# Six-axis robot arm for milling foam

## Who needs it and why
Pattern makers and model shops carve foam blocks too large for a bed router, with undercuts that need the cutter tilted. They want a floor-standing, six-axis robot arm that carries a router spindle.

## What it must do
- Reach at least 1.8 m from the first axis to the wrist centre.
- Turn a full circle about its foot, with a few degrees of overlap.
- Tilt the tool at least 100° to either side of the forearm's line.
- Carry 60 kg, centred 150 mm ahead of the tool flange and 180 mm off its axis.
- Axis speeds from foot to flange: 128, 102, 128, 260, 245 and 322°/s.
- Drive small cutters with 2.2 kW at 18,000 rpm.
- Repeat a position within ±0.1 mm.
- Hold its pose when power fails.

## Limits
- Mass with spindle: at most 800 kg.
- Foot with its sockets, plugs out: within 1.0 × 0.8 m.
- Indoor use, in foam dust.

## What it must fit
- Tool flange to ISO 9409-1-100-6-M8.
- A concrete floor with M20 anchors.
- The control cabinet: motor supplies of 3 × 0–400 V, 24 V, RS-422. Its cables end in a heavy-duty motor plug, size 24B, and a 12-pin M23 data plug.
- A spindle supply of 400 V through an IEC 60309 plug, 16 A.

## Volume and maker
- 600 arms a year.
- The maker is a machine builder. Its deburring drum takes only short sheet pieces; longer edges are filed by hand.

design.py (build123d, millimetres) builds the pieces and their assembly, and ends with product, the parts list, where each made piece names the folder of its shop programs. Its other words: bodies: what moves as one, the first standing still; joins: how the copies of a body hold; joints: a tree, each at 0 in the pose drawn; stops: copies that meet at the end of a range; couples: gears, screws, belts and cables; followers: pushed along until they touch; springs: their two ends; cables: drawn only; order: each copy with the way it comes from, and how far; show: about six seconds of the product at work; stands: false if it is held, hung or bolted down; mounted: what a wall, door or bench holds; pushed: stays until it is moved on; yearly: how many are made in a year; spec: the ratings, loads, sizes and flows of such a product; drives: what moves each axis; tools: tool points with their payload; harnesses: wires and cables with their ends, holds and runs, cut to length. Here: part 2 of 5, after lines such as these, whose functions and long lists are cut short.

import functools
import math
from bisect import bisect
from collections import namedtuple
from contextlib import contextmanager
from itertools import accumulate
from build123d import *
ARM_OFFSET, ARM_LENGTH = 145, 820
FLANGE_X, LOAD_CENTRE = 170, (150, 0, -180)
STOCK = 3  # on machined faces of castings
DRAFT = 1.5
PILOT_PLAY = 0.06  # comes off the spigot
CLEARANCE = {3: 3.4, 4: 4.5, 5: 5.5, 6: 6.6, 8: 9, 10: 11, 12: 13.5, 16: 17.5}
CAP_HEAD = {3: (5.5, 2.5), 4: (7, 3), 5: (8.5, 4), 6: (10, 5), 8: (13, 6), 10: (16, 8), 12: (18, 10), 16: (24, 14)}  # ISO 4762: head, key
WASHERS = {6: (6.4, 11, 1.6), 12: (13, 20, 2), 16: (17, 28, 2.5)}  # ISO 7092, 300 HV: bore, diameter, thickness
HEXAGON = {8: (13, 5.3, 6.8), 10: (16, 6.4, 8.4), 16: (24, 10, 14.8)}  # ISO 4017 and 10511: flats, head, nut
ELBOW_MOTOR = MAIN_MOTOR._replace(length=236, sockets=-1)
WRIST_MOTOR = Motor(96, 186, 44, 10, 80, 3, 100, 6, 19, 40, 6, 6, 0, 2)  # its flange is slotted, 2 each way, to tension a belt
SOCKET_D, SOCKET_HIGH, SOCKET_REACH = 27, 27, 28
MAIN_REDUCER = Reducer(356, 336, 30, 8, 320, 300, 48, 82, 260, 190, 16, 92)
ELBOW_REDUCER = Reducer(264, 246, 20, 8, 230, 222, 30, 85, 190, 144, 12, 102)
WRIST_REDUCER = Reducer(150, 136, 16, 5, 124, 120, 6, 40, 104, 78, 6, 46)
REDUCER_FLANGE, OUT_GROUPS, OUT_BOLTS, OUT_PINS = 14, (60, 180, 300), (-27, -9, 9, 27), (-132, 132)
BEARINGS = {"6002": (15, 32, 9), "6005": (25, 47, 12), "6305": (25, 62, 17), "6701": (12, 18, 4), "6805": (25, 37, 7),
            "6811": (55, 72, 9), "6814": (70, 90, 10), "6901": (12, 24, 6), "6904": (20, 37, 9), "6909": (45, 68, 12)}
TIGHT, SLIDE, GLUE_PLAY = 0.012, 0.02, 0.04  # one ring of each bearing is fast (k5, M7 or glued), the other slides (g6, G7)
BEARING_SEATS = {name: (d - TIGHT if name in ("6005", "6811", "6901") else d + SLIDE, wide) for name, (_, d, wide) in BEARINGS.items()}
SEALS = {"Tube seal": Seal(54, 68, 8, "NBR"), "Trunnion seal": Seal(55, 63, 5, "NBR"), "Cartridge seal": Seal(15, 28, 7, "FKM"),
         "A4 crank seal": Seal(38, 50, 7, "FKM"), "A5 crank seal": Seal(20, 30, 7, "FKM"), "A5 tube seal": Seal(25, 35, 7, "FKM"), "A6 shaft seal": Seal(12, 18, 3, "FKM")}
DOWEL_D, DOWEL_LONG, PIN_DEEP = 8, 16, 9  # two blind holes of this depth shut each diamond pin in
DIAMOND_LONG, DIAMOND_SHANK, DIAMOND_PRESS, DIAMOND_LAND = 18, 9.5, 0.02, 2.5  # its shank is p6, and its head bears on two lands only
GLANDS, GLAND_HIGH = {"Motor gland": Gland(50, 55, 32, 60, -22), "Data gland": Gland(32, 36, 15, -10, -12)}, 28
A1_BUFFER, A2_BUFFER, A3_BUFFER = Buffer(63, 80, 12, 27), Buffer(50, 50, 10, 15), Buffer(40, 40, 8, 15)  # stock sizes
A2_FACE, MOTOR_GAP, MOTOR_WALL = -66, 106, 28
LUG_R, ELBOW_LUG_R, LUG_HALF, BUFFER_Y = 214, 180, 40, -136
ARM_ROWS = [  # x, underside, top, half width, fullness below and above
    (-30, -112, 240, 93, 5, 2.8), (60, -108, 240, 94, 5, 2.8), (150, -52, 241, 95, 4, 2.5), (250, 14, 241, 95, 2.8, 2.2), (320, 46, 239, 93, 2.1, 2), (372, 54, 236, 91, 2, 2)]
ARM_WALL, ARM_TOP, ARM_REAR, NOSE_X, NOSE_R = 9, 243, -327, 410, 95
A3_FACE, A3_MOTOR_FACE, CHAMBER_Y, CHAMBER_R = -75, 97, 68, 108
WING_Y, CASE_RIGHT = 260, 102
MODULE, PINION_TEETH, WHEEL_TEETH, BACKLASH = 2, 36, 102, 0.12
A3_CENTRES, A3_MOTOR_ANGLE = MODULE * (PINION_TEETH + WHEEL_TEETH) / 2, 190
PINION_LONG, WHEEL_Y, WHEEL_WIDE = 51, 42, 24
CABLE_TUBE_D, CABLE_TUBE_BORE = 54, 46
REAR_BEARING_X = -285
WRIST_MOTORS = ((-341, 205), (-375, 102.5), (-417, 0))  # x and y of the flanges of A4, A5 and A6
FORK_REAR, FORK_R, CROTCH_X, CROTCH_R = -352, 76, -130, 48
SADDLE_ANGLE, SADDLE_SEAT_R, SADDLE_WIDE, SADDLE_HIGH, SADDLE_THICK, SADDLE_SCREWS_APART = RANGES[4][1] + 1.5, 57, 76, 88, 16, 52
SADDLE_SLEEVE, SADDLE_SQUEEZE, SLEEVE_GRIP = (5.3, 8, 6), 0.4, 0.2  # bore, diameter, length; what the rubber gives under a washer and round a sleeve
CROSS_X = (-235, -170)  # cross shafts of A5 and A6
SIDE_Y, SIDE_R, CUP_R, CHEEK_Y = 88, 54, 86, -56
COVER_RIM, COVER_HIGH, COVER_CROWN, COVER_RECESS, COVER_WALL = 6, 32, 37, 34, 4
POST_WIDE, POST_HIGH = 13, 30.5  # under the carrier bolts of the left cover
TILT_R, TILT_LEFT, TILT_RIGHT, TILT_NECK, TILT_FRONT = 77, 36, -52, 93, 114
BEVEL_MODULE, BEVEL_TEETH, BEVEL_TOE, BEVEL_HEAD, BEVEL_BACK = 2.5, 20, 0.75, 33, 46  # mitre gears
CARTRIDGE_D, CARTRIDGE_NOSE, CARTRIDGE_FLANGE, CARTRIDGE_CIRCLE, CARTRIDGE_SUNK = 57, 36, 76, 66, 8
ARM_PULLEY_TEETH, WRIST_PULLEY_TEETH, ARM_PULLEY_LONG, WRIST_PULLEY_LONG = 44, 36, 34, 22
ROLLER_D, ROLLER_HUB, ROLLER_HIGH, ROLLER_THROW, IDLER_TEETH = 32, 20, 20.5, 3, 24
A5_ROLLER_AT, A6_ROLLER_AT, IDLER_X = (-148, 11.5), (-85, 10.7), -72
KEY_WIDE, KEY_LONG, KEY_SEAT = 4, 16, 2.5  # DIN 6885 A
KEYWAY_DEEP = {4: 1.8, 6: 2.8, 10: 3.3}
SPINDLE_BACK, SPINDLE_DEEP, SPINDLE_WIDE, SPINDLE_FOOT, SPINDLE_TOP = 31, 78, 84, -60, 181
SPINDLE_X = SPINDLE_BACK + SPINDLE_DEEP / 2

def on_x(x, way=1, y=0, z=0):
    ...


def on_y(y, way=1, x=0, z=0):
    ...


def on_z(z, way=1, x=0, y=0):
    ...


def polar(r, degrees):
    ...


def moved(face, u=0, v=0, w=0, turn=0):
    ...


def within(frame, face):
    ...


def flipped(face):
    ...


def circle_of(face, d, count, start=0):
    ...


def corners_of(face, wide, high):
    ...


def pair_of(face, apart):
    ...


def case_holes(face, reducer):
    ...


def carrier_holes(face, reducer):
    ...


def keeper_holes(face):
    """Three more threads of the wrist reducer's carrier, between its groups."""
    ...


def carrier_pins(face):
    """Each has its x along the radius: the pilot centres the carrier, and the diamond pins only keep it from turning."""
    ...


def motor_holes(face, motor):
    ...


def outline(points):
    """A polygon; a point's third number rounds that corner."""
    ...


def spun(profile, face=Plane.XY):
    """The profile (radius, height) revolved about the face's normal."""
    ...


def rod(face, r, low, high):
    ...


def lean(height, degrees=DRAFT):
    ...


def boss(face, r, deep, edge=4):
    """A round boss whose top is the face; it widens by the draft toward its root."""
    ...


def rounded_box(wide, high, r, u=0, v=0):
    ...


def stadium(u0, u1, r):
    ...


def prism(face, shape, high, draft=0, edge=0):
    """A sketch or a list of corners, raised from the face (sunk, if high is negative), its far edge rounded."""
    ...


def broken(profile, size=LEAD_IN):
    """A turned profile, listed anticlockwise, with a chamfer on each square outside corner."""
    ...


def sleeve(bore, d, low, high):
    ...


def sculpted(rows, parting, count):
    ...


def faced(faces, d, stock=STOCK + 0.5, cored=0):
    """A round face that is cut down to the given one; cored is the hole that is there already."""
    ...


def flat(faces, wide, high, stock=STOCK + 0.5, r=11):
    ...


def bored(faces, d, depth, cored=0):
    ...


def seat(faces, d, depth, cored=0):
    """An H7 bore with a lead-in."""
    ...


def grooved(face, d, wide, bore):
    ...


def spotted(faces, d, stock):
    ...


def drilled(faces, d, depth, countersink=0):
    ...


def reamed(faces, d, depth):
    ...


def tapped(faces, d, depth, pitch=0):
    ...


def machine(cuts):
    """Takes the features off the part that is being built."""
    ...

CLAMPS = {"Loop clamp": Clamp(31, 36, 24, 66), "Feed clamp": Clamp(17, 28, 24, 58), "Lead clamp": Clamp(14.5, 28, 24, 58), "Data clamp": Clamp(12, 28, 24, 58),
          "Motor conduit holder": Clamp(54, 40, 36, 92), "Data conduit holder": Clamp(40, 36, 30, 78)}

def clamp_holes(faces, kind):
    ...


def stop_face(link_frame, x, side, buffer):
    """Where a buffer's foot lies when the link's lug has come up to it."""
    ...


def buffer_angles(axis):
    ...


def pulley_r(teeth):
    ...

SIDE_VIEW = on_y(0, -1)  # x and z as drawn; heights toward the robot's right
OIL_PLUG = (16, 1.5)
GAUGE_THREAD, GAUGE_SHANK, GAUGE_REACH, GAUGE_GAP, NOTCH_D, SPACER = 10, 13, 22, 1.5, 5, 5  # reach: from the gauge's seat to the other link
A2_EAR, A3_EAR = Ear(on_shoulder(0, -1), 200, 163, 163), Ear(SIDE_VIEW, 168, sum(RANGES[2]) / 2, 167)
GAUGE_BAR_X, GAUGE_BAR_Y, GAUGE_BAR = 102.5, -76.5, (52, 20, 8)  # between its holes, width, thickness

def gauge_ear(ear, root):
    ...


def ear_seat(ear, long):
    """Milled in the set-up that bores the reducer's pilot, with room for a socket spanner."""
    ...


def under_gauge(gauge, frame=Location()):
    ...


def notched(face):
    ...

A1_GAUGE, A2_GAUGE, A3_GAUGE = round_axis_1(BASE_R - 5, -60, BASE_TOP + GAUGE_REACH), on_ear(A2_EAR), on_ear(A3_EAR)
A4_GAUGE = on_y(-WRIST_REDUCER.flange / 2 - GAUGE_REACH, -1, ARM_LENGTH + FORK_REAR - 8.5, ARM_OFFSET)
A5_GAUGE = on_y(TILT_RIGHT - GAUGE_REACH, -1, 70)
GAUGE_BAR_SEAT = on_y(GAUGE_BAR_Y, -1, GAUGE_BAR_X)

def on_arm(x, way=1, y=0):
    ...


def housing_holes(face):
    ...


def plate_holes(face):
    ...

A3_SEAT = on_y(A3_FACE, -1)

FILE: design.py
A3_MOTOR = on_y(A3_MOTOR_FACE, 1, *polar(A3_CENTRES, A3_MOTOR_ANGLE))
ARM_SIDE = on_y(A3_MOTOR_FACE)
A3_STOPS = [stop_face(Rot(0, -limit, 0), -ELBOW_LUG_R, side, A3_BUFFER) for limit, side in zip(buffer_angles(3), (1, -1))]
ELBOW_SCREWS = [on_y(A3_MOTOR_FACE, 1, x, z) for x, z in ((44, 8), (-14, -43))]
RING_ARM_SCREWS = [on_y(A3_MOTOR_FACE, 1, x, z) for x, z in ((28, -66), (-2, -98))]
RING_BRACKET_SCREWS = [on_z(ARM_TOP, 1, -20, y) for y in (-15, 60)]
RING_BAR_SCREWS = [on_z(ARM_TOP, 1, -100, y) for y in (60, 110)]
TOP_SPARE = on_z(ARM_TOP, 1, 6, 12 - CASE_RIGHT)
BELT_LID = on_y(WING_Y, 1, -298, 176)
BELT_LID_SCREWS = pair_of(moved(BELT_LID, turn=90), 62)
ARM_PLUGS = [on_x(-243, -1, 0, z) for z in (-85, 10)]
ARM_SPARES = [on_y(8, 1, 72, -160), within(Pos(381, 0, ARM_OFFSET) * Rot(-22, 0, 0), on_y(NOSE_R))]  # threads for the user's holders, shut by screws
ARM_EARTH = on_x(-239, -1, 80, 20)
LEAD_CLAMPS = [moved(on_z(69, -1, -291, y), turn=90) for y in (128, 204)]
PLATE_PINS = ((0, 61), (200, -61))  # the motor plate's round pin, beside the A6 shaft, and its diamond pin
ARM_CUTS = {
    "A3 reducer face": faced(A3_SEAT, ELBOW_REDUCER.flange + 6, cored=2 * CHAMBER_R - 4),
    "A3 reducer pilot": seat(A3_SEAT, ELBOW_REDUCER.spigot, ELBOW_REDUCER.depth + 2, 2 * CHAMBER_R - 4),
    "wheel clearance": faced(on_y(CHAMBER_Y, -1), 120, cored=44),
    "wheel bearing": seat(on_y(CHAMBER_Y, -1), *BEARING_SEATS["6814"], 44),
    "bearing relief": bored(on_y(CHAMBER_Y + 10, -1), 83, 2, 44),
    "A3 reducer threads": tapped(case_holes(A3_SEAT, ELBOW_REDUCER), ELBOW_REDUCER.bolt, 19),
    "motor side": flat(on_y(A3_MOTOR_FACE, 1, -52, -32), 386, 228, r=32),
    "A3 motor pilot": seat(A3_MOTOR, ELBOW_MOTOR.pilot, ELBOW_MOTOR.pilot_high + 0.5, 80),
    "cable tube bore": seat(ARM_SIDE, CABLE_TUBE_D, 20, 44),
    "A3 motor threads": tapped(motor_holes(A3_MOTOR, ELBOW_MOTOR), ELBOW_MOTOR.bolt, 22),
    "elbow threads": tapped(ELBOW_SCREWS, 5, 10),
    "ring arm threads": tapped(RING_ARM_SCREWS, 8, 20),
    "lug seat": spotted(ARM_SPARES[0], 20, 4),
    "lug thread": tapped(ARM_SPARES[0], 10, 14),
    "belt lid seat": flat(moved(BELT_LID, 12), 110, 150, 5),
    "belt window": bored(moved(BELT_LID, -6), 36, 30),  # over the A4 belt, to gauge its tension
    "belt lid threads": tapped(BELT_LID_SCREWS, 5, 14),
    "nose": faced(on_arm(NOSE_X), 2 * NOSE_R + 6, 7, cored=130),
    "wrist pilot": seat(on_arm(NOSE_X), 144, 7, 130),
    "wrist threads": tapped(housing_holes(on_arm(NOSE_X)), 6, 17),
    "rear face": flat(on_arm(ARM_REAR, -1, 82), 390, 230, 7),
    "rear bearing face": faced(on_arm(REAR_BEARING_X, -1), 84, cored=54),
    "rear bearing": seat(on_arm(REAR_BEARING_X, -1), *BEARING_SEATS["6909"], 54),
    "motor plate threads": tapped(plate_holes(on_arm(ARM_REAR, -1)), 8, 20),
    "motor plate pins": reamed([moved(on_arm(ARM_REAR, -1), y, z) for y, z in PLATE_PINS], DOWEL_D, PIN_DEEP),
    "top pad": flat(on_z(ARM_TOP, 1, -52, 15), 170, 256, 5),
    "top pad threads": tapped([*RING_BRACKET_SCREWS, *RING_BAR_SCREWS, TOP_SPARE], 8, 20),
    "lead clamp seats": flat(LEAD_CLAMPS, 82, 34, 6),
    "lead clamp threads": tapped(clamp_holes(LEAD_CLAMPS, "Lead clamp"), 6, 14),
    "oil plugs": tapped(ARM_PLUGS, OIL_PLUG[0], 18, OIL_PLUG[1]),
    "nose thread": tapped(ARM_SPARES[1], 10, 14),
    "gauge seat": ear_seat(A3_EAR, 44),
    "gauge thread": tapped(A3_GAUGE, GAUGE_THREAD, 18),
    "buffer threads": tapped(A3_STOPS, A3_BUFFER.stud, A3_BUFFER.stud_long + 3),
    "earth seat": flat(moved(ARM_EARTH, 0, 14), 22, 56, 4),
    "earth thread": tapped(ARM_EARTH, 6, 13),
}


def arm_body(rows, wall=0):
    return sculpted([(x, z0 + 1.2 * wall, z1 - wall, *(half - wall, half - wall, n0, n1) * 2) for x, z0, z1, half, n0, n1 in rows], SIDE_VIEW, 14)


def a3_stop_block():
    """One block carries both buffers that the link arm's lug meets"""
    proud = lean(-BUFFER_Y - A3_BUFFER.d / 2, 1.2)
    corners = [moved(face, u, 0, w).origin for face, way in zip(A3_STOPS, (-1, 1)) for u, w in ((30, proud), (-30, proud), (-30, -12))[::way]]
    return prism(SIDE_VIEW, [(p.X, p.Z, 8) for p in corners], 20 - BUFFER_Y, 1.2, 3)


@functools.cache
def forearm_skin():
    left, right, rear = A3_MOTOR_FACE + STOCK, -A3_FACE + STOCK, ARM_REAR - 5.8
    gear_case = [(-243, -129, 30), (14, -129, 50), (132, 84, 20), (-243, 84, 16)]
    shaft_case = [(rear, 66, 10), (20, 66, 10), (20, ARM_TOP + 4, 12), (rear, ARM_TOP + 4, 10)]
    with BuildPart() as skin:
        add([prism(SIDE_VIEW, gear_case, -left, DRAFT, 6), prism(SIDE_VIEW, gear_case, right - 6, DRAFT, 12)])
        add([prism(SIDE_VIEW, shaft_case, -left + 4, DRAFT, 6), prism(SIDE_VIEW, shaft_case, CASE_RIGHT, DRAFT, 6)])
        add(prism(SIDE_VIEW, [(-290, 176, 20), (-40, 196, 30), (19, 214, 12), (19, ARM_TOP + 3.5, 12), (-290, ARM_TOP + 3.5, 12)], -132, 1, 8))  # ledge
        add(prism(SIDE_VIEW, [(rear + 0.2, 64, 14), (-266, 64, 14), (-230, 172, 30), (-252, ARM_TOP + 3, 24), (rear + 0.2, ARM_TOP + 3, 14)], -WING_Y - STOCK, 1, 7))  # belt case
        cove = Plane((-230, A3_MOTOR_FACE - 1.3, 172), x_dir=(3, 0, -1), z_dir=(1, 0, 3))
        add(prism(cove.offset(-9), [(-6, -2), (26, -2), (26, 0), (-1.9, 0, 24), (-2.4, 28), (-6, 28)], -84))  # it blends into the arm's side
        add(spun([(0, -left + 5), (124, -left + 5, 12), (135, 0), (133, right), (0, right)], SIDE_VIEW))
        add(arm_body(ARM_ROWS))
        add(spun([(0, -52), (NOSE_R, -52, 3), (NOSE_R, STOCK), (0, STOCK)], on_arm(NOSE_X)))
        add([a3_stop_block(), gauge_ear(A3_EAR, 70)])
        lug = [(20, -110), (56, -180, 14), (92, -180, 14), (104, -60)]
        add([prism(SIDE_VIEW, lug, 22, DRAFT, 3), prism(SIDE_VIEW, lug, -11, DRAFT, 2)])
        add(prism(on_x(44), [(-52, -100), (-20, -140), (9, -140), (66, -96), (0, -104)], 14))  # a web ties the lug to the arm's underside
        add(spun([(0, 0), (136, 0), (138, 40), (0, 40)], A3_SEAT.offset(STOCK)), mode=Mode.SUBTRACT)
    return skin.part


@functools.cache
def forearm_cores():
    """The dry room of the shafts and belts, and the oil room of the A3 gears."""
    with BuildPart() as pad:  # the wall is twice as thick round the stop block
        add(prism(SIDE_VIEW.offset(25), rounded_box(170, 290, 30, 185, 45), 100))
        add(arm_body(ARM_ROWS, 2 * ARM_WALL), mode=Mode.SUBTRACT)
    with BuildPart() as dry:
        add(arm_body(ARM_ROWS, ARM_WALL))
        add(pad.part, mode=Mode.SUBTRACT)
        add(prism(on_y(84, -1), [(REAR_BEARING_X + 22, 92, 12), (-10, 92, 12), (-10, ARM_TOP - 16, 12), (REAR_BEARING_X + 22, ARM_TOP - 16, 12)], 174))
        add(spun([(0, -110), (CHAMBER_R + 11, -110), (CHAMBER_R + 11, 30), (146, 46), (146, 110), (0, 110)], SIDE_VIEW), mode=Mode.SUBTRACT)
        add(rod(on_arm(NOSE_X), 68, -70, 60))
        add(rod(on_arm(REAR_BEARING_X), 29, -10, 40))
        add(prism(on_arm(REAR_BEARING_X - STOCK, -1), stadium(0, WRIST_MOTORS[0][1], 45), 100))
        add(prism(on_y(WING_Y - 12, -1), [(-298, 106, 6), (-272, 106, 6), (-249, 172, 20), (-266, 226, 8), (-298, 226, 6)], 140))
    with BuildPart() as oil:
        add(prism(on_y(CHAMBER_Y - 1, -1), [(-229, -114, 22), (-40, -114, 10), (-40, 62, 10), (-229, 62, 22)], 128))
        add(spun([(0, -30), (134, -30), (146, 0), (0, 0)], A3_SEAT), mode=Mode.SUBTRACT)  # keeps the reducer's threads out of the oil
        add(spun([(0, -CHAMBER_Y), (CHAMBER_R, -CHAMBER_Y, 2), (CHAMBER_R, 135), (0, 135)], SIDE_VIEW))
        add(boss(on_y(CHAMBER_Y - STOCK, -1), 56, 6, 1), mode=Mode.SUBTRACT)
        add(rod(A3_MOTOR, 42, -40, 45))
        add(rod(ARM_SIDE, 23, -40, 45))
    return [dry.part, oil.part]


def make_forearm():
    with BuildPart() as forearm:
        add(forearm_skin())
        for core in forearm_cores():
            add(core, mode=Mode.SUBTRACT)
        machine(ARM_CUTS)
    return forearm.part


# ================================================================ motor plate; z = 0 on the forearm's rear face
PLATE_SEATS = [on_z(ARM_REAR - x, 1, y) for x, y in WRIST_MOTORS]
MOTOR_PLATE = PLATE_SEATS[0].origin.Z
COUPLING_X, COUPLING_D, COUPLING_LONG, COUPLING_HUB, COUPLING_SCREW = -354.5, 40, 54, 19, 14.5
BELT_PORT = on_y(-73, -1, 80, 16)  # to gauge the A5 belt's tension
COUPLING_PORT = on_y(-49, -1, COUPLING_SCREW, ARM_REAR - COUPLING_X + COUPLING_LONG - COUPLING_HUB / 2)  # for the key of the coupling's screw
MOTOR_PLATE_CUTS = {
    "joint face": flat(on_z(0, -1, 94), 356, 170),
    "pins": reamed([on_z(0, -1, y, z) for y, z in PLATE_PINS], DOWEL_D, PIN_DEEP),
    "motor faces": flat(PLATE_SEATS, 102, 112, 6, 8),
    "belt motor bores": seat(PLATE_SEATS[:2], WRIST_MOTOR.pilot + 2 * WRIST_MOTOR.slot + 1, MOTOR_PLATE + 3.5),  # these two motors slide, to slacken and tension their belts
    "A6 motor pilot": seat(PLATE_SEATS[2], WRIST_MOTOR.pilot, MOTOR_PLATE + 0.5),
    "motor threads": tapped([hole for face in PLATE_SEATS for hole in motor_holes(face, WRIST_MOTOR)], WRIST_MOTOR.bolt, 16),
    "bolt seats": spotted(plate_holes(on_z(MOTOR_PLATE - 1)), 15, 5),
    "bolt holes": drilled(plate_holes(on_z(0, -1)), CLEARANCE[8], MOTOR_PLATE + STOCK + 1),
    "belt port": tapped(BELT_PORT, OIL_PLUG[0], 36, OIL_PLUG[1]),
    "coupling port": tapped(COUPLING_PORT, OIL_PLUG[0], 18, OIL_PLUG[1]),
}


def motor_plate_skin():
    joint, (a4, a5, a6) = on_z(-STOCK), (face.origin for face in PLATE_SEATS)
    with BuildPart() as skin:
        add(prism(joint, rounded_box(330, 146, 14, 94), a4.Z + 2 * STOCK, DRAFT, 2))
        add(prism(joint, rounded_box(204.5, 102, 14, a5.X / 2), a5.Z + 2 * STOCK, DRAFT))
        add(prism(joint, rounded_box(101, 101, 14), a6.Z + 2 * STOCK, DRAFT))
        add(prism(joint, rounded_box(32, 30, 5, BELT_PORT.origin.X, BELT_PORT.origin.Y + 15.2), BELT_PORT.origin.Z + STOCK + 14, DRAFT, 3))
    return skin.part


def motor_plate_core():
    """The room of the A5 belt and the coupling."""
    joint, (_, a5, a6) = on_z(-STOCK), (face.origin for face in PLATE_SEATS)
    with BuildPart() as core:
        add(prism(joint, stadium(0, a5.X, 42), a5.Z - MOTOR_PLATE + STOCK, DRAFT, 3))
        add(spun([(0, -STOCK), (44, -STOCK), (42, a6.Z - MOTOR_PLATE, 1.5), (0, a6.Z - MOTOR_PLATE)]))
        add(prism(joint, stadium(0, a5.X, 45), -30, 5))
    return core.part


def make_motor_plate():
    with BuildPart() as plate:
        add(motor_plate_skin())
        add(motor_plate_core(), mode=Mode.SUBTRACT)
        machine(MOTOR_PLATE_CUTS)
    return plate.part


# ================================================================ fork, cheek and side covers
def cover_holes(face, big):
    tail = [(CROSS_X[0] + u, v) for u, v in (polar(SIDE_R - 5.5, a) for a in (90, 150, 210, 270))]
    middle = [(x, side * (SIDE_R - 5.5)) for x in (-165, -95) for side in (1, -1)]
    head = [polar(CUP_R - 6.5, a) for a in range(-120, 121, 24)] if big else [polar(SIDE_R - 5.5, a) for a in (-90, -30, 30, 90)]
    return [moved(face, u, v) for u, v in tail + middle + head]


def cartridge_holes(face):
    return circle_of(face, CARTRIDGE_CIRCLE, 4)


def cartridge_cuts(faces, deep, cored):
    floors = [face.offset(-CARTRIDGE_SUNK) for face in faces]
    return {
        "cartridge recess": bored(faces, CARTRIDGE_FLANGE + 1, CARTRIDGE_SUNK, cored),
        "cartridge bore": seat(floors, CARTRIDGE_D, deep, cored),
        "cartridge threads": tapped([hole for face in floors for hole in cartridge_holes(face)], 4, 10),
    }


A4_SEAT = on_x(FORK_REAR, -1)
A5_HUB = on_y(TILT_LEFT + WRIST_REDUCER.output, -1)
LEFT_SIDE, RIGHT_SIDE, CHEEK_FACE = on_y(SIDE_Y), on_y(-SIDE_Y, -1), on_y(CHEEK_Y, -1)
CHEEK_BOLTS, CHEEK_PIN, CHEEK_GRIP = [(-222, 25), (-222, -25), (-256, 17), (-256, -17)], -238, 20
TUBE_BEARING_X = CROSS_X[0] - BEVEL_BACK
FORK_PLUG = on_z(-FORK_R, -1, -200)
NOSE_BEARING_X, CAP_X, CAP_D = CROTCH_X - 6, CROTCH_X + 5, 35
SADDLE_SEAT, SADDLE_OUTLINE = on_x(CROSS_X[1] + SADDLE_SEAT_R), rounded_box(SADDLE_WIDE, SADDLE_HIGH, 16)
SADDLE_SCREWS = pair_of(SADDLE_SEAT, SADDLE_SCREWS_APART)
A5_ROLLER, A6_ROLLER = moved(LEFT_SIDE, *A5_ROLLER_AT), moved(RIGHT_SIDE, *A6_ROLLER_AT)
IDLER_Y = pulley_r(WRIST_PULLEY_TEETH) - pulley_r(IDLER_TEETH)
A5_IDLER = moved(LEFT_SIDE, IDLER_X, IDLER_Y)  # keeps the A5 belt straight between the cover's posts
FORK_CUTS = {
    "A4 reducer face": faced(A4_SEAT, 2 * FORK_R + 6, 5, cored=100),
    "A4 reducer pilot": seat(A4_SEAT, WRIST_REDUCER.spigot, WRIST_REDUCER.depth + 1, 100),
    "A4 reducer threads": tapped(case_holes(A4_SEAT, WRIST_REDUCER), WRIST_REDUCER.bolt, 13),
    "tube bearing face": faced(on_x(TUBE_BEARING_X - 23, -1), 90, cored=46),
    "tube bearing": seat(on_x(TUBE_BEARING_X - 23, -1), BEARING_SEATS["6305"][0], 23, 46),
    "way for the bevels": bored(on_x(TUBE_BEARING_X, -1), 56, 8, 46),
    "circlip groove": grooved(on_x(TUBE_BEARING_X - 19.2, -1), 65, 2.2, BEARINGS["6305"][1]),
    "oil ways": drilled(pair_of(moved(on_x(TUBE_BEARING_X - 23, -1), turn=90), 80), 9, 34),  # from the bevels to the A4 reducer
    "cap seat": bored(on_x(CAP_X + 16), CAP_D, 16),
    "nose bearing": seat(on_x(CAP_X), BEARING_SEATS["6901"][0], CAP_X - NOSE_BEARING_X),
    "nose circlip groove": grooved(on_x(NOSE_BEARING_X + 7.3), 25.2, 1.3, BEARINGS["6901"][1]),
    "nose bearing shoulder": drilled(on_x(CROTCH_X), 20, 16),
    "left side": flat(moved(LEFT_SIDE, -101), 400, 196),
    **cartridge_cuts([moved(LEFT_SIDE, CROSS_X[0])], 56, 46),
    "way for the A5 input": bored(LEFT_SIDE, 26, 17),
    "A5 seal seat": seat(LEFT_SIDE, SEALS["A5 crank seal"].d, 8),
    "roller threads": tapped([moved(A5_ROLLER, ROLLER_THROW), A5_IDLER], 6, 17),
    "carrier bolts": drilled(carrier_holes(LEFT_SIDE, WRIST_REDUCER) + keeper_holes(LEFT_SIDE), CLEARANCE[6], 18),
    "cover threads": tapped(cover_holes(LEFT_SIDE, True), 4, 10),
    "carrier clearance": faced(A5_HUB.offset(2), 126),
    "carrier pilot": seat(A5_HUB.offset(2), WRIST_REDUCER.carrier, 2),
    "carrier pins": reamed(carrier_pins(A5_HUB), DOWEL_D, PIN_DEEP),
    "cheek face": flat(moved(CHEEK_FACE, -201), 182, 130, 22),
    "cheek cartridge bore": seat(moved(CHEEK_FACE, CROSS_X[1]), CARTRIDGE_D, 42, 46),  # it runs on past the pinion's teeth
    "cheek threads": tapped([moved(CHEEK_FACE, *p) for p in CHEEK_BOLTS], 8, 17),
    "cheek pin": reamed(moved(CHEEK_FACE, CHEEK_PIN), 8, 12),
    "oil plug": tapped(FORK_PLUG, OIL_PLUG[0], 24, OIL_PLUG[1]),
    "buffer threads": tapped(SADDLE_SCREWS, 5, 11),
}


def saddle_ridge(wide, high):
    """Each flank lies parallel to the neck that comes up to it."""
    slope = SADDLE_ANGLE - 90
    crest = lean(SADDLE_SEAT_R, slope / 2)
    half = [(SADDLE_SEAT_R, crest), (SADDLE_SEAT_R - lean(high / 2 - crest, slope), high / 2), (0, high / 2)]
    return prism(on_y(wide / 2, -1, CROSS_X[1]), [*half, *((x, -z) for x, z in half[::-1])], wide)


def saddle_seat():
    with BuildPart() as bed:
        add(saddle_ridge(SADDLE_WIDE, SADDLE_HIGH))
        add(prism(SADDLE_SEAT, SADDLE_OUTLINE, -SADDLE_SEAT_R), mode=Mode.INTERSECT)
    return bed.part


def make_wrist_buffer():
    """90 Shore A. Its screws are tightened on sleeves."""
    floor = SADDLE_SLEEVE[2] + SADDLE_SQUEEZE
    with BuildPart() as saddle:
        add(prism(SADDLE_SEAT.offset(SADDLE_THICK), SADDLE_OUTLINE, -40))
        add(saddle_seat(), mode=Mode.SUBTRACT)
        add([rod(within(Rot(0, side * SADDLE_ANGLE, 0), on_x(0)), TILT_R, 0, FLANGE_X) for side in (1, -1)], mode=Mode.SUBTRACT)
        for hole in SADDLE_SCREWS:
            add([rod(hole, (SADDLE_SLEEVE[1] - SLEEVE_GRIP) / 2, 0, floor), rod(hole, 8, floor, SADDLE_THICK)], mode=Mode.SUBTRACT)
    return saddle.part


def fork_skin():
    top = SIDE_Y + STOCK
    with BuildPart() as skin:
        add(spun([(0, FORK_REAR - STOCK), (FORK_R, FORK_REAR - STOCK), (FORK_R, CROTCH_X - 40, 60), (CROTCH_R, CROTCH_X, 8), (0, CROTCH_X)], on_x(0)))
        add(saddle_seat())
        add(prism(on_y(0), stadium(CROSS_X[0], CROSS_X[1], SIDE_R + 2.4), top, DRAFT))
        add(prism(on_y(0), stadium(CROSS_X[0], CROSS_X[1], SIDE_R + 1.5), CHEEK_Y - STOCK, DRAFT))
        add(prism(on_x(CROSS_X[1]), [(top, -SIDE_R), (top, SIDE_R), (74, SIDE_R + 0.5, 8), (44, 32, 8), (44, -32, 8), (74, -SIDE_R - 0.5, 8)], 130))
        add(spun([(0, TILT_LEFT + 4), (CUP_R + 1.3, TILT_LEFT + 4, 3), (CUP_R, top), (0, top)], on_y(0)))
        hub = A5_HUB.origin.Y - 2 - STOCK
        add(spun([(0, 30), (78.5, 30), (77.5, 58, 2), (65.5, 58, 2), (65, hub, 1.5), (0, hub)], on_y(0)), mode=Mode.SUBTRACT)
    return skin.part


def fork_core():
    with BuildPart() as core:
        add(prism(on_x(TUBE_BEARING_X + 6), rounded_box(62, 122, 30), CROTCH_X - 12 - TUBE_BEARING_X - 6))
        add(spun([(0, FORK_REAR), (62, FORK_REAR), (62, CROTCH_X - 42), (CROTCH_R - 8, CROTCH_X - 10), (0, CROTCH_X - 10)], on_x(0)), mode=Mode.INTERSECT)
        add(spun([(0, -50), (53, -50), (53, TUBE_BEARING_X - 26 - FORK_REAR, 6), (24, TUBE_BEARING_X - 26 - FORK_REAR), (24, 90), (0, 90)], on_x(FORK_REAR)))
        add([rod(on_y(0, side, x), 24, 0, 120) for x, side in zip(CROSS_X, (1, -1))])
    return core.part


def make_fork():
    with BuildPart() as fork:
        add(fork_skin())
        add(fork_core(), mode=Mode.SUBTRACT)
        machine(FORK_CUTS)
    return fork.part


NECK_RELIEF = 15  # in the cheek's inner edges, for the stroke of the wrist buffer
CHEEK_CUTS = {  # the cheek is bolted on so that the tilting body can go in
    **cartridge_cuts([RIGHT_SIDE, moved(RIGHT_SIDE, CROSS_X[1])], SIDE_Y + CHEEK_Y - CARTRIDGE_SUNK + 1, 0),
    "pocket": flat(moved(RIGHT_SIDE, CROSS_X[1] / 2, -20, -24), 80, 32, 24),
    "roller thread": tapped(moved(A6_ROLLER, ROLLER_THROW), 6, 17),
    "gauge thread": tapped(A5_GAUGE, GAUGE_THREAD, 20),
    "bolt seats": spotted([moved(CHEEK_FACE, *p, CHEEK_GRIP) for p in CHEEK_BOLTS], 15, SIDE_Y + CHEEK_Y - CHEEK_GRIP),
    "bolt holes": drilled([moved(CHEEK_FACE, *p, CHEEK_GRIP) for p in CHEEK_BOLTS], CLEARANCE[8], CHEEK_GRIP + 1),
    "pin": reamed(moved(RIGHT_SIDE, CHEEK_PIN), 8, SIDE_Y + CHEEK_Y + 1),
    "cover threads": tapped(cover_holes(RIGHT_SIDE, False), 4, 10),
    "neck reliefs": flat([on_y(CHEEK_Y - NECK_RELIEF, 1, -98, side * SIDE_R) for side in (1, -1)], 44, 28, NECK_RELIEF, 9),
}


def cheek_outline():
    """With the ear of the A5 gauge."""
    return stadium(CROSS_X[0], 0, SIDE_R) + outline([polar(SIDE_R, -52), (SIDE_R / math.cos(math.radians(52)), 0, 14), polar(SIDE_R, 52)])

def make_fork_cheek():
    with BuildPart() as cheek:
        add(prism(CHEEK_FACE, cheek_outline(), CHEEK_Y - A5_GAUGE.origin.Y))
        add(prism(CHEEK_FACE, stadium(CROSS_X[0], 0, SIDE_R), SIDE_Y + CHEEK_Y))
        machine(CHEEK_CUTS)
    return cheek.part


def cover_cuts(big):
    bolts = {"bolt holes": drilled(carrier_holes(on_z(0, -1), WRIST_REDUCER), CLEARANCE[6], COVER_RECESS + 1),
             "bolt seats": spotted(carrier_holes(on_z(POST_HIGH), WRIST_REDUCER), POST_WIDE, 3)}
    return {
        "joint face": flat(on_z(0, -1, -101), 400, 196 if big else 132, 2.5),
        "screw holes": drilled(cover_holes(on_z(0, -1), big), CLEARANCE[4], COVER_RIM + 1),
        "screw seats": spotted(cover_holes(on_z(COVER_RIM - 1.5), big), 8, 3),
        **(bolts if big else {}),
    }


def bolt_arcs(wide):
    """A kidney round each group of the carrier's bolts."""
    with BuildSketch() as arcs:
        for group in OUT_GROUPS:
            SlotArc(Edge.make_circle(WRIST_REDUCER.out_circle / 2, Plane.XY, group + OUT_BOLTS[0], group + OUT_BOLTS[-1]), wide)
    return on_z(COVER_RECESS, -1) * arcs.sketch


def cover_skin(big):
    joint = on_z(-2)
    with BuildPart() as skin:
        add(prism(joint, stadium(CROSS_X[0], 0, SIDE_R), COVER_RIM + 2, DRAFT, 1))
        add(prism(joint, stadium(CROSS_X[0], 0, 43.5), COVER_HIGH + 2, 5, 10))
        if big:
            add(spun([(0, -2), (CUP_R, -2), (CUP_R - 0.3, COVER_RIM + 1.3, 1), (73, COVER_RIM + 1.3, 2), (63, COVER_CROWN, 7),
                      (51, COVER_CROWN, 2), (48.5, COVER_RECESS, 2), (0, COVER_RECESS)]))
            extrude(bolt_arcs(POST_WIDE + 2), amount=2, taper=5, mode=Mode.SUBTRACT)
    return skin.part


def cover_core(big):
    joint, belt_room = on_z(-2), stadium(CROSS_X[0], 0, 43.5 - COVER_WALL)
    with BuildPart() as core:
        add([prism(joint, belt_room, COVER_HIGH + 2 - COVER_WALL, 5, 6), prism(joint, belt_room, -15, 5)])
        if big:
            add(spun([(0, -18), (68.5, -18), (70, -2), (59, COVER_CROWN - COVER_WALL - 0.5, 3), (52.5, COVER_CROWN - COVER_WALL - 0.5, 2),
                      (49.5, COVER_HIGH - COVER_WALL, 2), (0, COVER_HIGH - COVER_WALL)]))
            extrude(bolt_arcs(POST_WIDE), amount=COVER_RECESS + 2, taper=DRAFT, mode=Mode.SUBTRACT)  # posts; the belt's teeth pass them with 2 to spare
    return core.part


def make_left_cover():
    with BuildPart() as cover:
        add(cover_skin(True))
        add(cover_core(True), mode=Mode.SUBTRACT)
        machine(cover_cuts(True))
    return cover.part


def make_right_cover():
    with BuildPart() as cover:
        add(cover_skin(False))
        add(cover_core(False), mode=Mode.SUBTRACT)
        machine(cover_cuts(False))
    return cover.part


# ================================================================ tilting body
A5_SEAT, A6_SEAT, TRUNNION = on_y(TILT_LEFT), on_x(TILT_FRONT), on_y(TILT_RIGHT, -1)
INPUT_BEARING = on_x(60)
TILT_PLUGS = [on_x(-TILT_R - 1, -1, -4), within(Rot(-5, 0, 0), on_z(-TILT_R, -1, 82))]
TILT_CUTS = {
    "A5 reducer face": faced(A5_SEAT, 180, cored=104),
    "A5 reducer pilot": seat(A5_SEAT, WRIST_REDUCER.spigot, WRIST_REDUCER.depth + 1, 86),
    "A5 reducer threads": tapped(case_holes(A5_SEAT, WRIST_REDUCER), WRIST_REDUCER.bolt, 13),
    "trunnion face": faced(TRUNNION, 124, cored=54),
    "notch boss": faced(under_gauge(A5_GAUGE), 18),
    "trunnion bearing": seat(TRUNNION, *BEARING_SEATS["6811"], 54),
    "trunnion seal seat": seat(TRUNNION.offset(-9), SEALS["Trunnion seal"].d, 8, 54),
    "A6 reducer face": faced(A6_SEAT, 2 * TILT_R + 6, 5, cored=100),
    "A6 reducer pilot": seat(A6_SEAT, WRIST_REDUCER.spigot, WRIST_REDUCER.depth + 1, 100),
    "A6 reducer threads": tapped(case_holes(A6_SEAT, WRIST_REDUCER), WRIST_REDUCER.bolt, 13),
    "input bearing face": faced(INPUT_BEARING, 42, cored=28),
    "input bearing": seat(INPUT_BEARING, *BEARING_SEATS["6904"], 28),
    "oil plugs": tapped(TILT_PLUGS, OIL_PLUG[0], 31, OIL_PLUG[1]),
    "oil ways": drilled(pair_of(moved(INPUT_BEARING, -6, 0, 4, 90), 56), 9, 21),  # from the bevels to the A6 reducer
    "gauge bar groove": flat(GAUGE_BAR_SEAT, 60, GAUGE_BAR[1] + 0.06, 4, GAUGE_BAR[1] / 2 + 0.03),
    "gauge bar thread": tapped(GAUGE_BAR_SEAT, 6, 14),
    "A5 notch": notched(under_gauge(A5_GAUGE)),
}


def tilt_skin():
    left, right = TILT_LEFT + STOCK, TILT_RIGHT
    with BuildPart() as skin:
        add(spun([(0, 0), (TILT_R - 6, 0), (TILT_R, TILT_NECK - 20), (TILT_R, TILT_FRONT + STOCK), (0, TILT_FRONT + STOCK)], on_x(0)))
        for y, side in ((left - 1, 1), (right + 2, -1)):
            add(prism(on_z(-90), [(-10, y), (TILT_NECK, y, 2), (TILT_NECK + 1.2, y + 45 * side), (-10, y + 45 * side)], 180), mode=Mode.SUBTRACT)
        add(spun([(0, right - STOCK), (58, right - STOCK), (59, right), (TILT_R - 0.5, right, 14), (TILT_R + 1, 0), (TILT_R, left), (0, left)], on_y(0)))
        add(prism(on_y(GAUGE_BAR_Y + 6, -1, (TILT_NECK + TILT_FRONT) / 2 + 0.5), rounded_box(18, 34, 3), 9, DRAFT))  # pad for the gauge bar
        add(boss(under_gauge(A5_GAUGE).offset(STOCK), 7, 12, 1))
    return skin.part


def tilt_core():
    with BuildPart() as core:
        add(spun([(0, -90), (28.5, -90), (28.5, -CARTRIDGE_NOSE), (56, -CARTRIDGE_NOSE, 8), (56, 80), (0, 80)], on_y(0)))
        add(prism(on_x(BEVEL_BACK + 1.5), rounded_box(200, 200, 5), 40), mode=Mode.SUBTRACT)
        x = INPUT_BEARING.origin.X + STOCK
        add(spun([(0, 30), (15.5, 30), (15.5, x), (21.5, x), (22, TILT_NECK - 18), (27, TILT_NECK + 5, 6), (53, TILT_NECK + 11, 3), (53, TILT_FRONT + 45), (0, TILT_FRONT + 45)], on_x(0)))
        add(prism(on_x(TILT_FRONT), [(-41, -52, 38), (16, -52, 14), (16, 52, 14), (-41, 52, 38)], x + 1 - TILT_FRONT, DRAFT, 4))
    return core.part


def make_tilting_body():
    with BuildPart() as tilt:
        add(tilt_skin())
        add(tilt_core(), mode=Mode.SUBTRACT)
        machine(TILT_CUTS)
    return tilt.part


# ================================================================ teeth and keys
def involute(r, base):
    angle = math.acos(min(base / r, 1))
    return math.tan(angle) - angle


def half_tooth(r, module, teeth, backlash):
    """Half the angle of a tooth at the radius r, in radians."""
    pitch_r = module * teeth / 2
    base = pitch_r * math.cos(math.radians(20))
    return (math.pi * module / 2 - backlash) / (2 * pitch_r) + involute(pitch_r, base) - involute(r, base)


def spur_outline(teeth, backlash=BACKLASH, grown=0):
    """A tooth stands on +x."""
    radii = [MODULE * (teeth / 2 + k) + grown for k in (-1.25, -0.9, -0.45, 0, 0.5, 1.05)]
    flanks = [[polar(r, 360 * k / teeth + side * math.degrees(half_tooth(r, MODULE, teeth, backlash))) for r in radii[::-side]]
              for k in range(teeth) for side in (-1, 1)]
    edges = [edge for flank, after in zip(flanks, [*flanks[1:], flanks[0]])
             for edge in (Edge.make_spline([Vector(p) for p in flank]), Edge.make_line(flank[-1], after[0]))]
    return Sketch([Face(Wire(edges))])


def keyway(bore, wide, low, high):
    """A hub's keyway, toward -x."""
    return prism(on_z(low), [(0, wide / 2), (-bore / 2 - KEYWAY_DEEP[wide], wide / 2), (-bore / 2 - KEYWAY_DEEP[wide], -wide / 2), (0, -wide / 2)], high - low)


def key_floor(d, z):
    """The floor of a shaft's key seat, toward -x."""
    return Plane((KEY_SEAT - d / 2, 0, z), x_dir=(0, 0, 1), z_dir=(-1, 0, 0))


def key_seats(d, *places):
    return {"key seats": flat([key_floor(d, z) for z in places], KEY_LONG, KEY_WIDE, KEY_SEAT, KEY_WIDE / 2)}


def hexagon(flats):
    return [polar(flats / math.sqrt(3), 60 * k) for k in range(6)]


def make_ring(bore, d, low, high):
    with BuildPart() as ring:
        add(spun(sleeve(bore, d, low, high)))
    return ring.part


# ================================================================ standard parts
def make_cap_screw(d, length):
    head, key = CAP_HEAD[d]
    with BuildPart() as screw:
        add(spun([(0, -length), (d / 2 - 0.5, -length), (d / 2, 0.5 - length), (d / 2, 0), (head / 2, 0), (head / 2, 0.9 * d), (head / 2 - 0.1 * d, d), (0, d)]))
        add(prism(on_z(d), hexagon(key), -0.55 * d), mode=Mode.SUBTRACT)
    return screw.part


def make_button_screw(d, length):
    with BuildPart() as screw:
        add(spun([(0, -length), (d / 2 - 0.5, -length), (d / 2, 0.5 - length), (d / 2, 0), (0.95 * d, 0), (0.95 * d, 0.08 * d), (0.4 * d, 0.55 * d), (0, 0.55 * d)]))
        add(prism(on_z(0.55 * d), hexagon(0.6 * d), -0.35 * d), mode=Mode.SUBTRACT)
    return screw.part


def make_hex_bolt(d, length):
    flats, head, _ = HEXAGON[d]
    with BuildPart() as bolt:
        add(prism(Plane.XY, hexagon(flats), head))
        add(spun(broken([(0, -length), (d / 2, -length), (d / 2, 1), (0, 1)])))
    return bolt.part


def make_nut(d):
    flats, _, high = HEXAGON[d]
    with BuildPart() as nut:
        add(prism(Plane.XY, hexagon(flats), high))
        add(spun([(0, high), (0.47 * flats, high), (0.4 * flats, high + 0.3 * d), (0, high + 0.3 * d)]))  # collar with the nylon insert
        Hole(d / 2)
    return nut.part


def make_washer(d):
    bore, wide, thick = WASHERS[d]
    return make_ring(bore, wide, 0, thick)


def make_set_screw(d, length):
    with BuildPart() as screw:
        add(spun([(0, -length), (d / 2 - 0.6, -length), (d / 2, 0.6 - length), (d / 2, 0), (0, 0)]))
        add(prism(Plane.XY, hexagon(d / 2), -0.4 * length), mode=Mode.SUBTRACT)
    return screw.part


def make_dowel(d, length):
    with BuildPart() as pin:
        add(spun(broken([(0, 0), (d / 2, 0), (d / 2, length), (0, length)], 0.8)))
    return pin.part


def make_diamond_pin():
    """The round shank is pressed in. The head holds along y and leaves play along x."""
    r = (DOWEL_D - SLIDE) / 2
    tip = math.sqrt(r * r - DIAMOND_LAND ** 2 / 4) + lean(DIAMOND_LAND / 2, 60)
    with BuildPart() as pin:
        add(make_dowel(DOWEL_D + DIAMOND_PRESS, DIAMOND_LONG))
        with BuildSketch(on_z(DIAMOND_SHANK)):
            Circle(DOWEL_D)
            Circle(r, mode=Mode.SUBTRACT)
        extrude(amount=DIAMOND_LONG, mode=Mode.SUBTRACT)
        with BuildSketch(on_z(DIAMOND_SHANK)):
            Circle(DOWEL_D)
            add(outline([(lean(tip, 30), 0), (0, tip), (-lean(tip, 30), 0), (0, -tip)]), mode=Mode.SUBTRACT)
        extrude(amount=DIAMOND_LONG, mode=Mode.SUBTRACT)
    return pin.part


def make_key():
    with BuildPart() as key:
        with BuildSketch():
            SlotOverall(KEY_LONG, KEY_WIDE + 0.02)  # tight in its P9 seat
        extrude(amount=KEY_WIDE)
    return key.part


def make_bearing_ring(name, outer):
    bore, d, wide = BEARINGS[name]
    race, groove, play = bore + 0.32 * (d - bore), 0.6, 0.05 * outer
    with BuildPart() as ring:
        add(spun(broken(sleeve(race + 2 * play, d, 0, wide) if outer else sleeve(bore, race, 0, wide), 0.3)))
        add(spun(sleeve(race - 2 * (groove - play), race + 1, 0.35 * wide + play, 0.65 * wide - play)), mode=Mode.ADD if outer else Mode.SUBTRACT)
    return ring.part


def make_o_ring(bore, cord):
    with BuildPart() as ring:
        Torus((bore + cord) / 2, cord / 2)
    return ring.part


def make_circlip(bore, d, thick):
    with BuildPart() as clip:
        add(spun(sleeve(bore, d, 0, thick)))
        add(prism(Plane.XY, [(0, 0), (40, -10), (40, 10)], thick), mode=Mode.SUBTRACT)
    return clip.part


def make_sealing_cap():
    r = CAP_D / 2
    with BuildPart() as cap:
        add(spun([(0, 4.5), (r - 2, 4.5), (r - 2, 0), (r - 0.3, 0), (r + 0.3, 1), (r + 0.3, 7), (0, 7)]))
    return cap.part


def make_buffer(size):
    """The pad is bonded to a steel disc with a stud."""
    d, high, stud, long = size
    with BuildPart() as buffer:
        add(spun([(0, -long), (stud / 2, -long), (stud / 2, 0), (d / 2, 0), (d / 2, 2.5), (d / 2 - 0.5, 2.5), (d / 2 - 0.5, high, 3), (0, high)]))
    return buffer.part


def make_gland(gland):
    with BuildPart() as body:
        add(prism(Plane.XY, hexagon(gland.flats), 6))
        add(spun([(0, -15), (gland.thread / 2, -15), (gland.thread / 2, GLAND_HIGH, 5), (0, GLAND_HIGH)]))
        add(prism(on_z(10), hexagon(gland.flats), 11))
        Hole(gland.bore / 2)
    return body.part


def make_gland_nut(gland):
    with BuildPart() as nut:
        add(prism(Plane.XY, hexagon(gland.flats), 5))
        Hole(gland.thread / 2)
    return nut.part


CLAMP_FOOT = 10


def make_clamp(kind):
    bore, rise, long, screws = CLAMPS[kind]
    r = bore / 2 + 11
    with BuildPart() as clamp:
        add(prism(Plane.XY, rounded_box(screws + 14, long, 4), CLAMP_FOOT))
        add(prism(on_y(long / 2, -1), [(-r, 1), (r, 1), (r, rise + r, r - 1), (-r, rise + r, r - 1)], long))
        add(spun([(0, -long / 2), (bore / 2 + 2, -long / 2), (bore / 2, 4 - long / 2), (bore / 2, long / 2 - 4), (bore / 2 + 2, long / 2), (0, long / 2)], on_y(0, 1, 0, rise)), mode=Mode.SUBTRACT)
        for side in (1, -1):  # the cap's seam, with its hinge on one side and its latch on the other
            add(prism(on_x(side * r, side, 0, rise), rounded_box(long + 2, 1, 0.2), -2), mode=Mode.SUBTRACT)
            add(prism(on_x(side * (r - 3), side, 0, rise), rounded_box(long / 2, 14, 2), 4))
        with GridLocations(screws, 0, 2, 1):
            Hole(CLEARANCE[6] / 2)
    return clamp.part


# ================================================================ servomotors; z = 0 on the flange, the shaft toward +z
def motor_stations(motor):
    """Rear end of the frame, and the lengths that winding, brake and resolver take."""
    frame, s = motor.cap - motor.length, motor.side
    return frame, (frame + 0.26 * s, -0.2 * s), (frame + 0.04 * s, frame + 0.22 * s), (frame - 0.7 * motor.cap, frame - 0.35 * motor.cap)


def motor_sockets(motor):
    """The mouths of the power and the resolver socket: angled on the main motors, straight on the wrist's."""
    frame, s = motor_stations(motor)[0], motor.side
    feet = [(s / 2, frame + 0.17 * s), (0.42 * s, frame - 0.58 * motor.cap)]
    if motor.sockets:
        return [on_y(motor.sockets * SOCKET_REACH, motor.sockets, x + SOCKET_HIGH, z) for x, z in feet]
    return [on_x(x + 20, 1, 0, z) for x, z in feet]


def motor_outline(half, corner, notch):
    quarter = [(half, half - corner), (half - notch, half - corner + 1), (half - corner + 1, half - notch), (half - corner, half)]
    return [(u * c - v * s, u * s + v * c) for c, s in ((1, 0), (0, 1), (-1, 0), (0, -1)) for u, v in quarter]


def make_motor_case(motor):
    s, frame = motor.side, motor_stations(motor)[0]
    pilot_r, journal = (motor.pilot - PILOT_PLAY) / 2, motor.shaft / 2 + 3
    notch = 0.12 * s + 1.3 * motor.slot
    with BuildPart() as case:
        add(prism(Plane.XY, rounded_box(s, s, 0.11 * s), -motor.flange))
        add(prism(on_z(-motor.flange), motor_outline(s / 2 - 1, 0.22 * s, notch), frame + motor.flange))
        add(prism(on_z(frame + 0.1 * s), motor_outline(s / 2, 0.22 * s + 1, notch + 1.2), -0.1 * s))
        add(prism(on_z(frame), [(*polar(0.45 * s, 22.5 + 45 * k), 0.05 * s) for k in range(8)], -motor.cap, 2, 3))
        add(spun([(0, -motor.length - 8), (0.08 * s, -motor.length - 8, 2), (0.09 * s, -motor.length), (0, -motor.length)]))
        add(spun([(0, 0), (pilot_r, 0), (pilot_r, motor.pilot_high - 0.5), (pilot_r - 0.5, motor.pilot_high), (0, motor.pilot_high)]))
        for mouth in motor_sockets(motor):
            if motor.sockets:
                add(spun([(0, -SOCKET_HIGH - 6), (17, -SOCKET_HIGH - 6), (17, 5 - SOCKET_HIGH), (12, 5 - SOCKET_HIGH), (12, 0), (0, 0)], on_x(mouth.origin.X, 1, 0, mouth.origin.Z)))
            add(spun([(0, -43), (SOCKET_D / 2, -43, 8), (SOCKET_D / 2, 0), (0, 0)] if motor.sockets else [(0, -25), (11, -25), (11, 0), (0, 0)], mouth))
        if motor.sockets:
            add([rod(hole, 7, -9, -frame - motor.flange) for hole in circle_of(on_z(frame), 0.93 * s, 4, 45)])  # heads and ribs of the tie bolts
            for screw_seat in circle_of(on_z(frame - 14), 0.79 * s, 4, 45):  # the cap's screws lie in scallops
                add(rod(screw_seat, 10, -motor.cap, 0), mode=Mode.SUBTRACT)
                add(rod(screw_seat, 4.25, -5, 0))
                add(prism(screw_seat.offset(-5), hexagon(4), 3), mode=Mode.SUBTRACT)
            add([prism(hole, hexagon(6), 5) for hole in circle_of(on_z(frame - 9), 0.93 * s, 4, 45)], mode=Mode.SUBTRACT)
            add(prism(on_x(s / 2 - 2, 1, 0, frame + 0.17 * s), rounded_box(0.3 * s, 0.26 * s, 6), 4, 10))  # pad of the power socket
            add(spun(sleeve(motor.pilot - 3.2, motor.pilot + 1, 1.6, 4.4)), mode=Mode.SUBTRACT)  # O-ring groove
        add(spun([(0, 8 - motor.length), (0.3 * s, 8 - motor.length), (0.3 * s, frame - 12), (journal + 0.05, frame - 12), (journal + 0.05, frame), (0.36 * s, frame),
                  (0.43 * s, frame + 0.04 * s), (0.43 * s, -0.14 * s), (journal + 0.05, -0.14 * s), (journal + 0.05, 10), (0, 10)]), mode=Mode.SUBTRACT)
        with BuildSketch(), PolarLocations(motor.circle / 2, 4, 45, rotate=False):
            if motor.slot:
                SlotCenterToCenter(2 * motor.slot, CLEARANCE[motor.bolt], rotation=90)
            else:
                Circle(CLEARANCE[motor.bolt] / 2)
        extrude(amount=-motor.flange, mode=Mode.SUBTRACT)
    return case.part


def make_motor_rotor(motor):
    s, (frame, winding, _, resolver) = motor.side, motor_stations(motor)
    journal, tip = motor.shaft / 2 + 3, motor.shaft_long
    with BuildPart() as rotor:
        add(spun([(0, resolver[0]), (journal, resolver[0]), (journal, frame + 0.1), (journal + 4, frame + 0.1), (journal + 4, winding[0]), (0.24 * s, winding[0]),
                  (0.24 * s, winding[1]), (journal + 4, winding[1]), (journal + 4, -0.14 * s - 0.1), (journal, -0.14 * s - 0.1), (journal, motor.shoulder),
                  (motor.shaft / 2 - 0.01, motor.shoulder), (motor.shaft / 2 - 0.01, tip - 1), (motor.shaft / 2 - 1, tip), (0, tip)]))
        key = Plane((0, 0, 0), x_dir=(0, 0, 1), z_dir=(-1, 0, 0))
        add(prism(key, stadium(motor.shoulder + motor.key, tip - motor.key, motor.key / 2 - 0.01), motor.shaft / 2 + KEYWAY_DEEP[motor.key] - 0.3))
        if motor.sockets:
            add(rod(on_z(tip), 6, -28, 0), mode=Mode.SUBTRACT)
    return rotor.part


def make_motor_stator(motor):
    return make_ring(0.48 * motor.side + 2, 0.86 * motor.side, *motor_stations(motor)[1])


def make_motor_brake(motor):
    return make_ring(motor.shaft + 15, 0.86 * motor.side, *motor_stations(motor)[2])


def make_motor_resolver(motor):
    return make_ring(motor.shaft + 7, 0.6 * motor.side, *motor_stations(motor)[3])


# ================================================================ cycloidal reducers; z = 0 on the case's flange, the output toward +z
def reducer_stations(red):
    """Width of a main bearing, where the two bearings and the two discs begin, and a disc's width."""
    low, high = -red.depth, red.output - 12
    wide, disc = round(0.22 * (high - low)), round(0.2 * (high - low))
    middle = (low + high) / 2
    return wide, (low + 1, high - wide), (middle - disc + 0.25, middle + 0.75), disc


def reducer_posts(red):
    return circle_of(Plane.XY, (red.crank + red.carrier) / 2 + 2, 6), 0.11 * (red.carrier - red.crank)


def reducer_race(red):
    return (red.carrier + red.spigot) / 2


def make_reducer_case(red):
    spigot, top, groove = (red.spigot - PILOT_PLAY) / 2, red.output - 4, red.spigot / 2 - 1.6
    with BuildPart() as case:
        add(spun([(reducer_race(red) / 2, -red.depth), (spigot - 0.5, -red.depth), (spigot, 0.5 - red.depth), (spigot, -4.4), (groove, -4.4), (groove, -1.6), (spigot, -1.6), (spigot, 0),
                  (red.flange / 2, 0), (red.flange / 2, REDUCER_FLANGE, 1), (red.body / 2, REDUCER_FLANGE), (red.body / 2, top, 2), (reducer_race(red) / 2, top)]))
        add([rod(hole, CLEARANCE[red.bolt] / 2, 0, REDUCER_FLANGE) for hole in case_holes(Plane.XY, red)], mode=Mode.SUBTRACT)
        if red is MAIN_REDUCER:
            add(prism(moved(on_z(REDUCER_FLANGE), turn=-24), rounded_box(24, 16, 4, red.body / 2 + 3), 52, DRAFT, 2))  # a lug between two of the bolts
        if red is WRIST_REDUCER:
            machine({"A4 notch": notched(under_gauge(A4_GAUGE, on_arm(ARM_LENGTH + FORK_REAR, -1).location.inverse()))})
    return case.part


def carrier_thread(red):
    return 1.5 * red.out_bolt + 4


def output_holes(red):
    return carrier_holes(on_z(red.output), red) + keeper_holes(on_z(red.output)) * (red is WRIST_REDUCER)


def make_reducer_carrier(red):
    _, _, discs, disc = reducer_stations(red)
    posts, post_r = reducer_posts(red)
    r, bore = (red.carrier - PILOT_PLAY) / 2, red.crank / 2 + 0.05
    mouth = {MAIN_REDUCER: OIL_PLUG[0] / 2, ELBOW_REDUCER: SEALS["Tube seal"].d / 2, WRIST_REDUCER: 20}[red]
    with BuildPart() as carrier:
        add(spun(sleeve(2 * bore, 2 * r, 1 - red.depth, discs[0] - 0.25)))
        add(spun([(bore, discs[1] + disc + 0.25), (r, discs[1] + disc + 0.25), (r, red.output - 0.5), (r - 0.5, red.output), (mouth, red.output), (mouth, red.output - 8), (bore, red.output - 8)]))
        add([rod(post, post_r, discs[0] - 1, discs[1] + disc + 1) for post in posts])
        add([rod(hole, red.out_bolt / 2, -carrier_thread(red), 0) for hole in output_holes(red)], mode=Mode.SUBTRACT)
        if red is WRIST_REDUCER:
            add([rod(hole, DOWEL_D / 2, -PIN_DEEP, 0) for hole in carrier_pins(on_z(red.output))], mode=Mode.SUBTRACT)
    return carrier.part


def make_reducer_disc(red):
    """Lobes and throw are left off"""
    posts, post_r = reducer_posts(red)
    with BuildPart() as disc:
        add(spun(sleeve(red.crank + 4.4, reducer_race(red) - 0.6, 0, reducer_stations(red)[3])))
        add([rod(post, post_r, -1, 40) for post in posts], mode=Mode.SUBTRACT)
    return disc.part


def make_main_bearing(red):
    return make_ring(red.carrier + 0.04, reducer_race(red), 0, reducer_stations(red)[0])


def make_lip_seal(shaft, d, low, high):
    """DIN 3760 A; its open side, at low, faces the oil. The lip is drawn as it is free."""
    r, deep, back = shaft / 2, (d - shaft) / 2, high - 0.35 * (high - low)
    with BuildPart() as seal:
        add(spun([(r + 0.5, low), (r + 0.35 * deep, low), (r + 0.35 * deep, back), (r + 0.7 * deep, back), (r + 0.7 * deep, low),
                  (d / 2 + 0.15, low), (d / 2 + 0.15, high), (r + 0.5, high), (r - 0.11 * deep, low + 0.3 * (high - low))]))
    return seal.part


def make_seal(name):
    return make_lip_seal(SEALS[name].shaft, SEALS[name].d, 0, SEALS[name].wide)


def make_output_seal(red):
    return make_lip_seal(red.carrier, reducer_race(red), red.output - 11, red.output - 4)


def crank_profile(red, low, bore=0):
    _, _, discs, disc = reducer_stations(red)
    r, top = red.crank / 2, red.output - (12 if red is MAIN_REDUCER else 8.2)
    return [(bore / 2, low), (r, low), (r, discs[0]), (r + 2, discs[0]), (r + 2, discs[1] + disc), (r, discs[1] + disc), (r, top), (bore / 2, top)]


def make_main_crank():
    mouth = MOTOR_WALL + 5 - MOTOR_GAP
    with BuildPart() as crank:
        add(spun(crank_profile(MAIN_REDUCER, mouth, 50)))
        add(prism(on_z(mouth), spur_outline(PINION_TEETH, -0.1, 0.3), 28), mode=Mode.SUBTRACT)  # splines for the input pinion
    return crank.part


WHEEL_SEAT = A3_FACE - WHEEL_Y - 3
WHEEL_CIRCLE = 88


def make_elbow_crank():
    with BuildPart() as crank:
        add(spun(crank_profile(ELBOW_REDUCER, WHEEL_SEAT, CABLE_TUBE_D + 6)))
        add([rod(hole, 3, 0, 14) for hole in circle_of(on_z(WHEEL_SEAT), WHEEL_CIRCLE, 6)], mode=Mode.SUBTRACT)
    return crank.part


A4_NOSE_D, A4_NOSE, A4_NOSE_KEY = 37, (66, 96), 82  # the A4 tube sits on the crank's nose, behind the housing


def make_a4_crank():
    (shoulder, tip), track, inner = A4_NOSE, SEALS["A4 crank seal"].shaft / 2, SEALS["A5 tube seal"]
    with BuildPart() as crank:
        add(spun(crank_profile(WRIST_REDUCER, -5, 28)))
        add(spun([(14, 0), (track, 0), (track, shoulder), (A4_NOSE_D / 2, shoulder), (A4_NOSE_D / 2, tip - 1), (A4_NOSE_D / 2 - 1, tip), (14, tip)]))
        add(rod(on_z(-5), inner.d / 2, 0, inner.wide), mode=Mode.SUBTRACT)
        machine(key_seats(A4_NOSE_D, A4_NOSE_KEY))
    return crank.part


def make_a5_crank():
    shoulder = SIDE_Y - TILT_LEFT
    tip = shoulder + WRIST_PULLEY_LONG - 0.5
    with BuildPart() as crank:
        add(spun(crank_profile(WRIST_REDUCER, -5)))
        add(spun(broken([(0, 0), (10, 0), (10, shoulder), (5.99, shoulder), (5.99, tip), (0, tip)])))
        add(rod(on_z(tip), 2.5, -12, 0), mode=Mode.SUBTRACT)
        machine(key_seats(12, shoulder + 10))
    return crank.part


def make_a6_crank():
    shoulder, bearing = BEVEL_BACK - TILT_FRONT, INPUT_BEARING.origin.X - TILT_FRONT
    with BuildPart() as crank:
        add(spun(crank_profile(WRIST_REDUCER, -5)))
        add(spun(broken([(0, shoulder - 25), (5.99, shoulder - 25), (5.99, shoulder), (10 + TIGHT / 2, shoulder), (10 + TIGHT / 2, bearing), (12, bearing), (12, 0), (0, 0)])))
        machine(key_seats(12, shoulder - 12))
    return crank.part


# ================================================================ spindle, in the flange's frame
SPINDLE_AXIS = on_z(0, 1, SPINDLE_X)
SPINDLE_SCREWS = corners_of(on_x(SPINDLE_BACK, -1, 0, 12), 56, 110)
SPINDLE_GLAND = on_z(176, 1, SPINDLE_BACK + SPINDLE_DEEP + 15, -8)
TERMINAL_FACE, TERMINAL_BOX, TERMINAL_GASKET = on_x(SPINDLE_BACK + SPINDLE_DEEP, 1, 0, 116), rounded_box(67, 68, 4), 2


def sunk_screws(faces, d):
    """Socket heads in their counterbores, on the bought part that is being built."""
    head, key = CAP_HEAD[d]
    add([spun([(0, -1), (head / 2, -1), (head / 2, -1 - d), (head / 2 + 0.6, -1 - d), (head / 2 + 0.6, 1), (0, 1)], face) for face in faces], mode=Mode.SUBTRACT)
    add([prism(face, hexagon(key), -3) for face in faces], mode=Mode.SUBTRACT)


def make_spindle_gasket():
    with BuildPart() as gasket:
        add(prism(TERMINAL_FACE, TERMINAL_BOX, TERMINAL_GASKET))
    return gasket.part


def make_spindle_box():
    with BuildPart() as box:
        add(prism(TERMINAL_FACE.offset(TERMINAL_GASKET), TERMINAL_BOX, 31 - TERMINAL_GASKET, edge=2))
        sunk_screws(corners_of(TERMINAL_FACE.offset(31), 54, 55)[::2], 3)
    return box.part


def make_spindle_body():
    with BuildPart() as body:
        add(prism(SPINDLE_AXIS.offset(SPINDLE_FOOT), rounded_box(SPINDLE_DEEP, SPINDLE_WIDE, 4), SPINDLE_TOP - SPINDLE_FOOT - 2))
        sunk_screws([moved(TERMINAL_FACE, 0, -80)], 3)
        sunk_screws(corners_of(flipped(SPINDLE_AXIS.offset(SPINDLE_FOOT)), 63, 69), 5)
        add(rod(SPINDLE_AXIS, 22, SPINDLE_FOOT, SPINDLE_TOP), mode=Mode.SUBTRACT)
        add(rod(SPINDLE_AXIS, 35, SPINDLE_TOP - 30, SPINDLE_TOP), mode=Mode.SUBTRACT)
        add([rod(hole, 3, -12, 0) for hole in SPINDLE_SCREWS], mode=Mode.SUBTRACT)
    return body.part
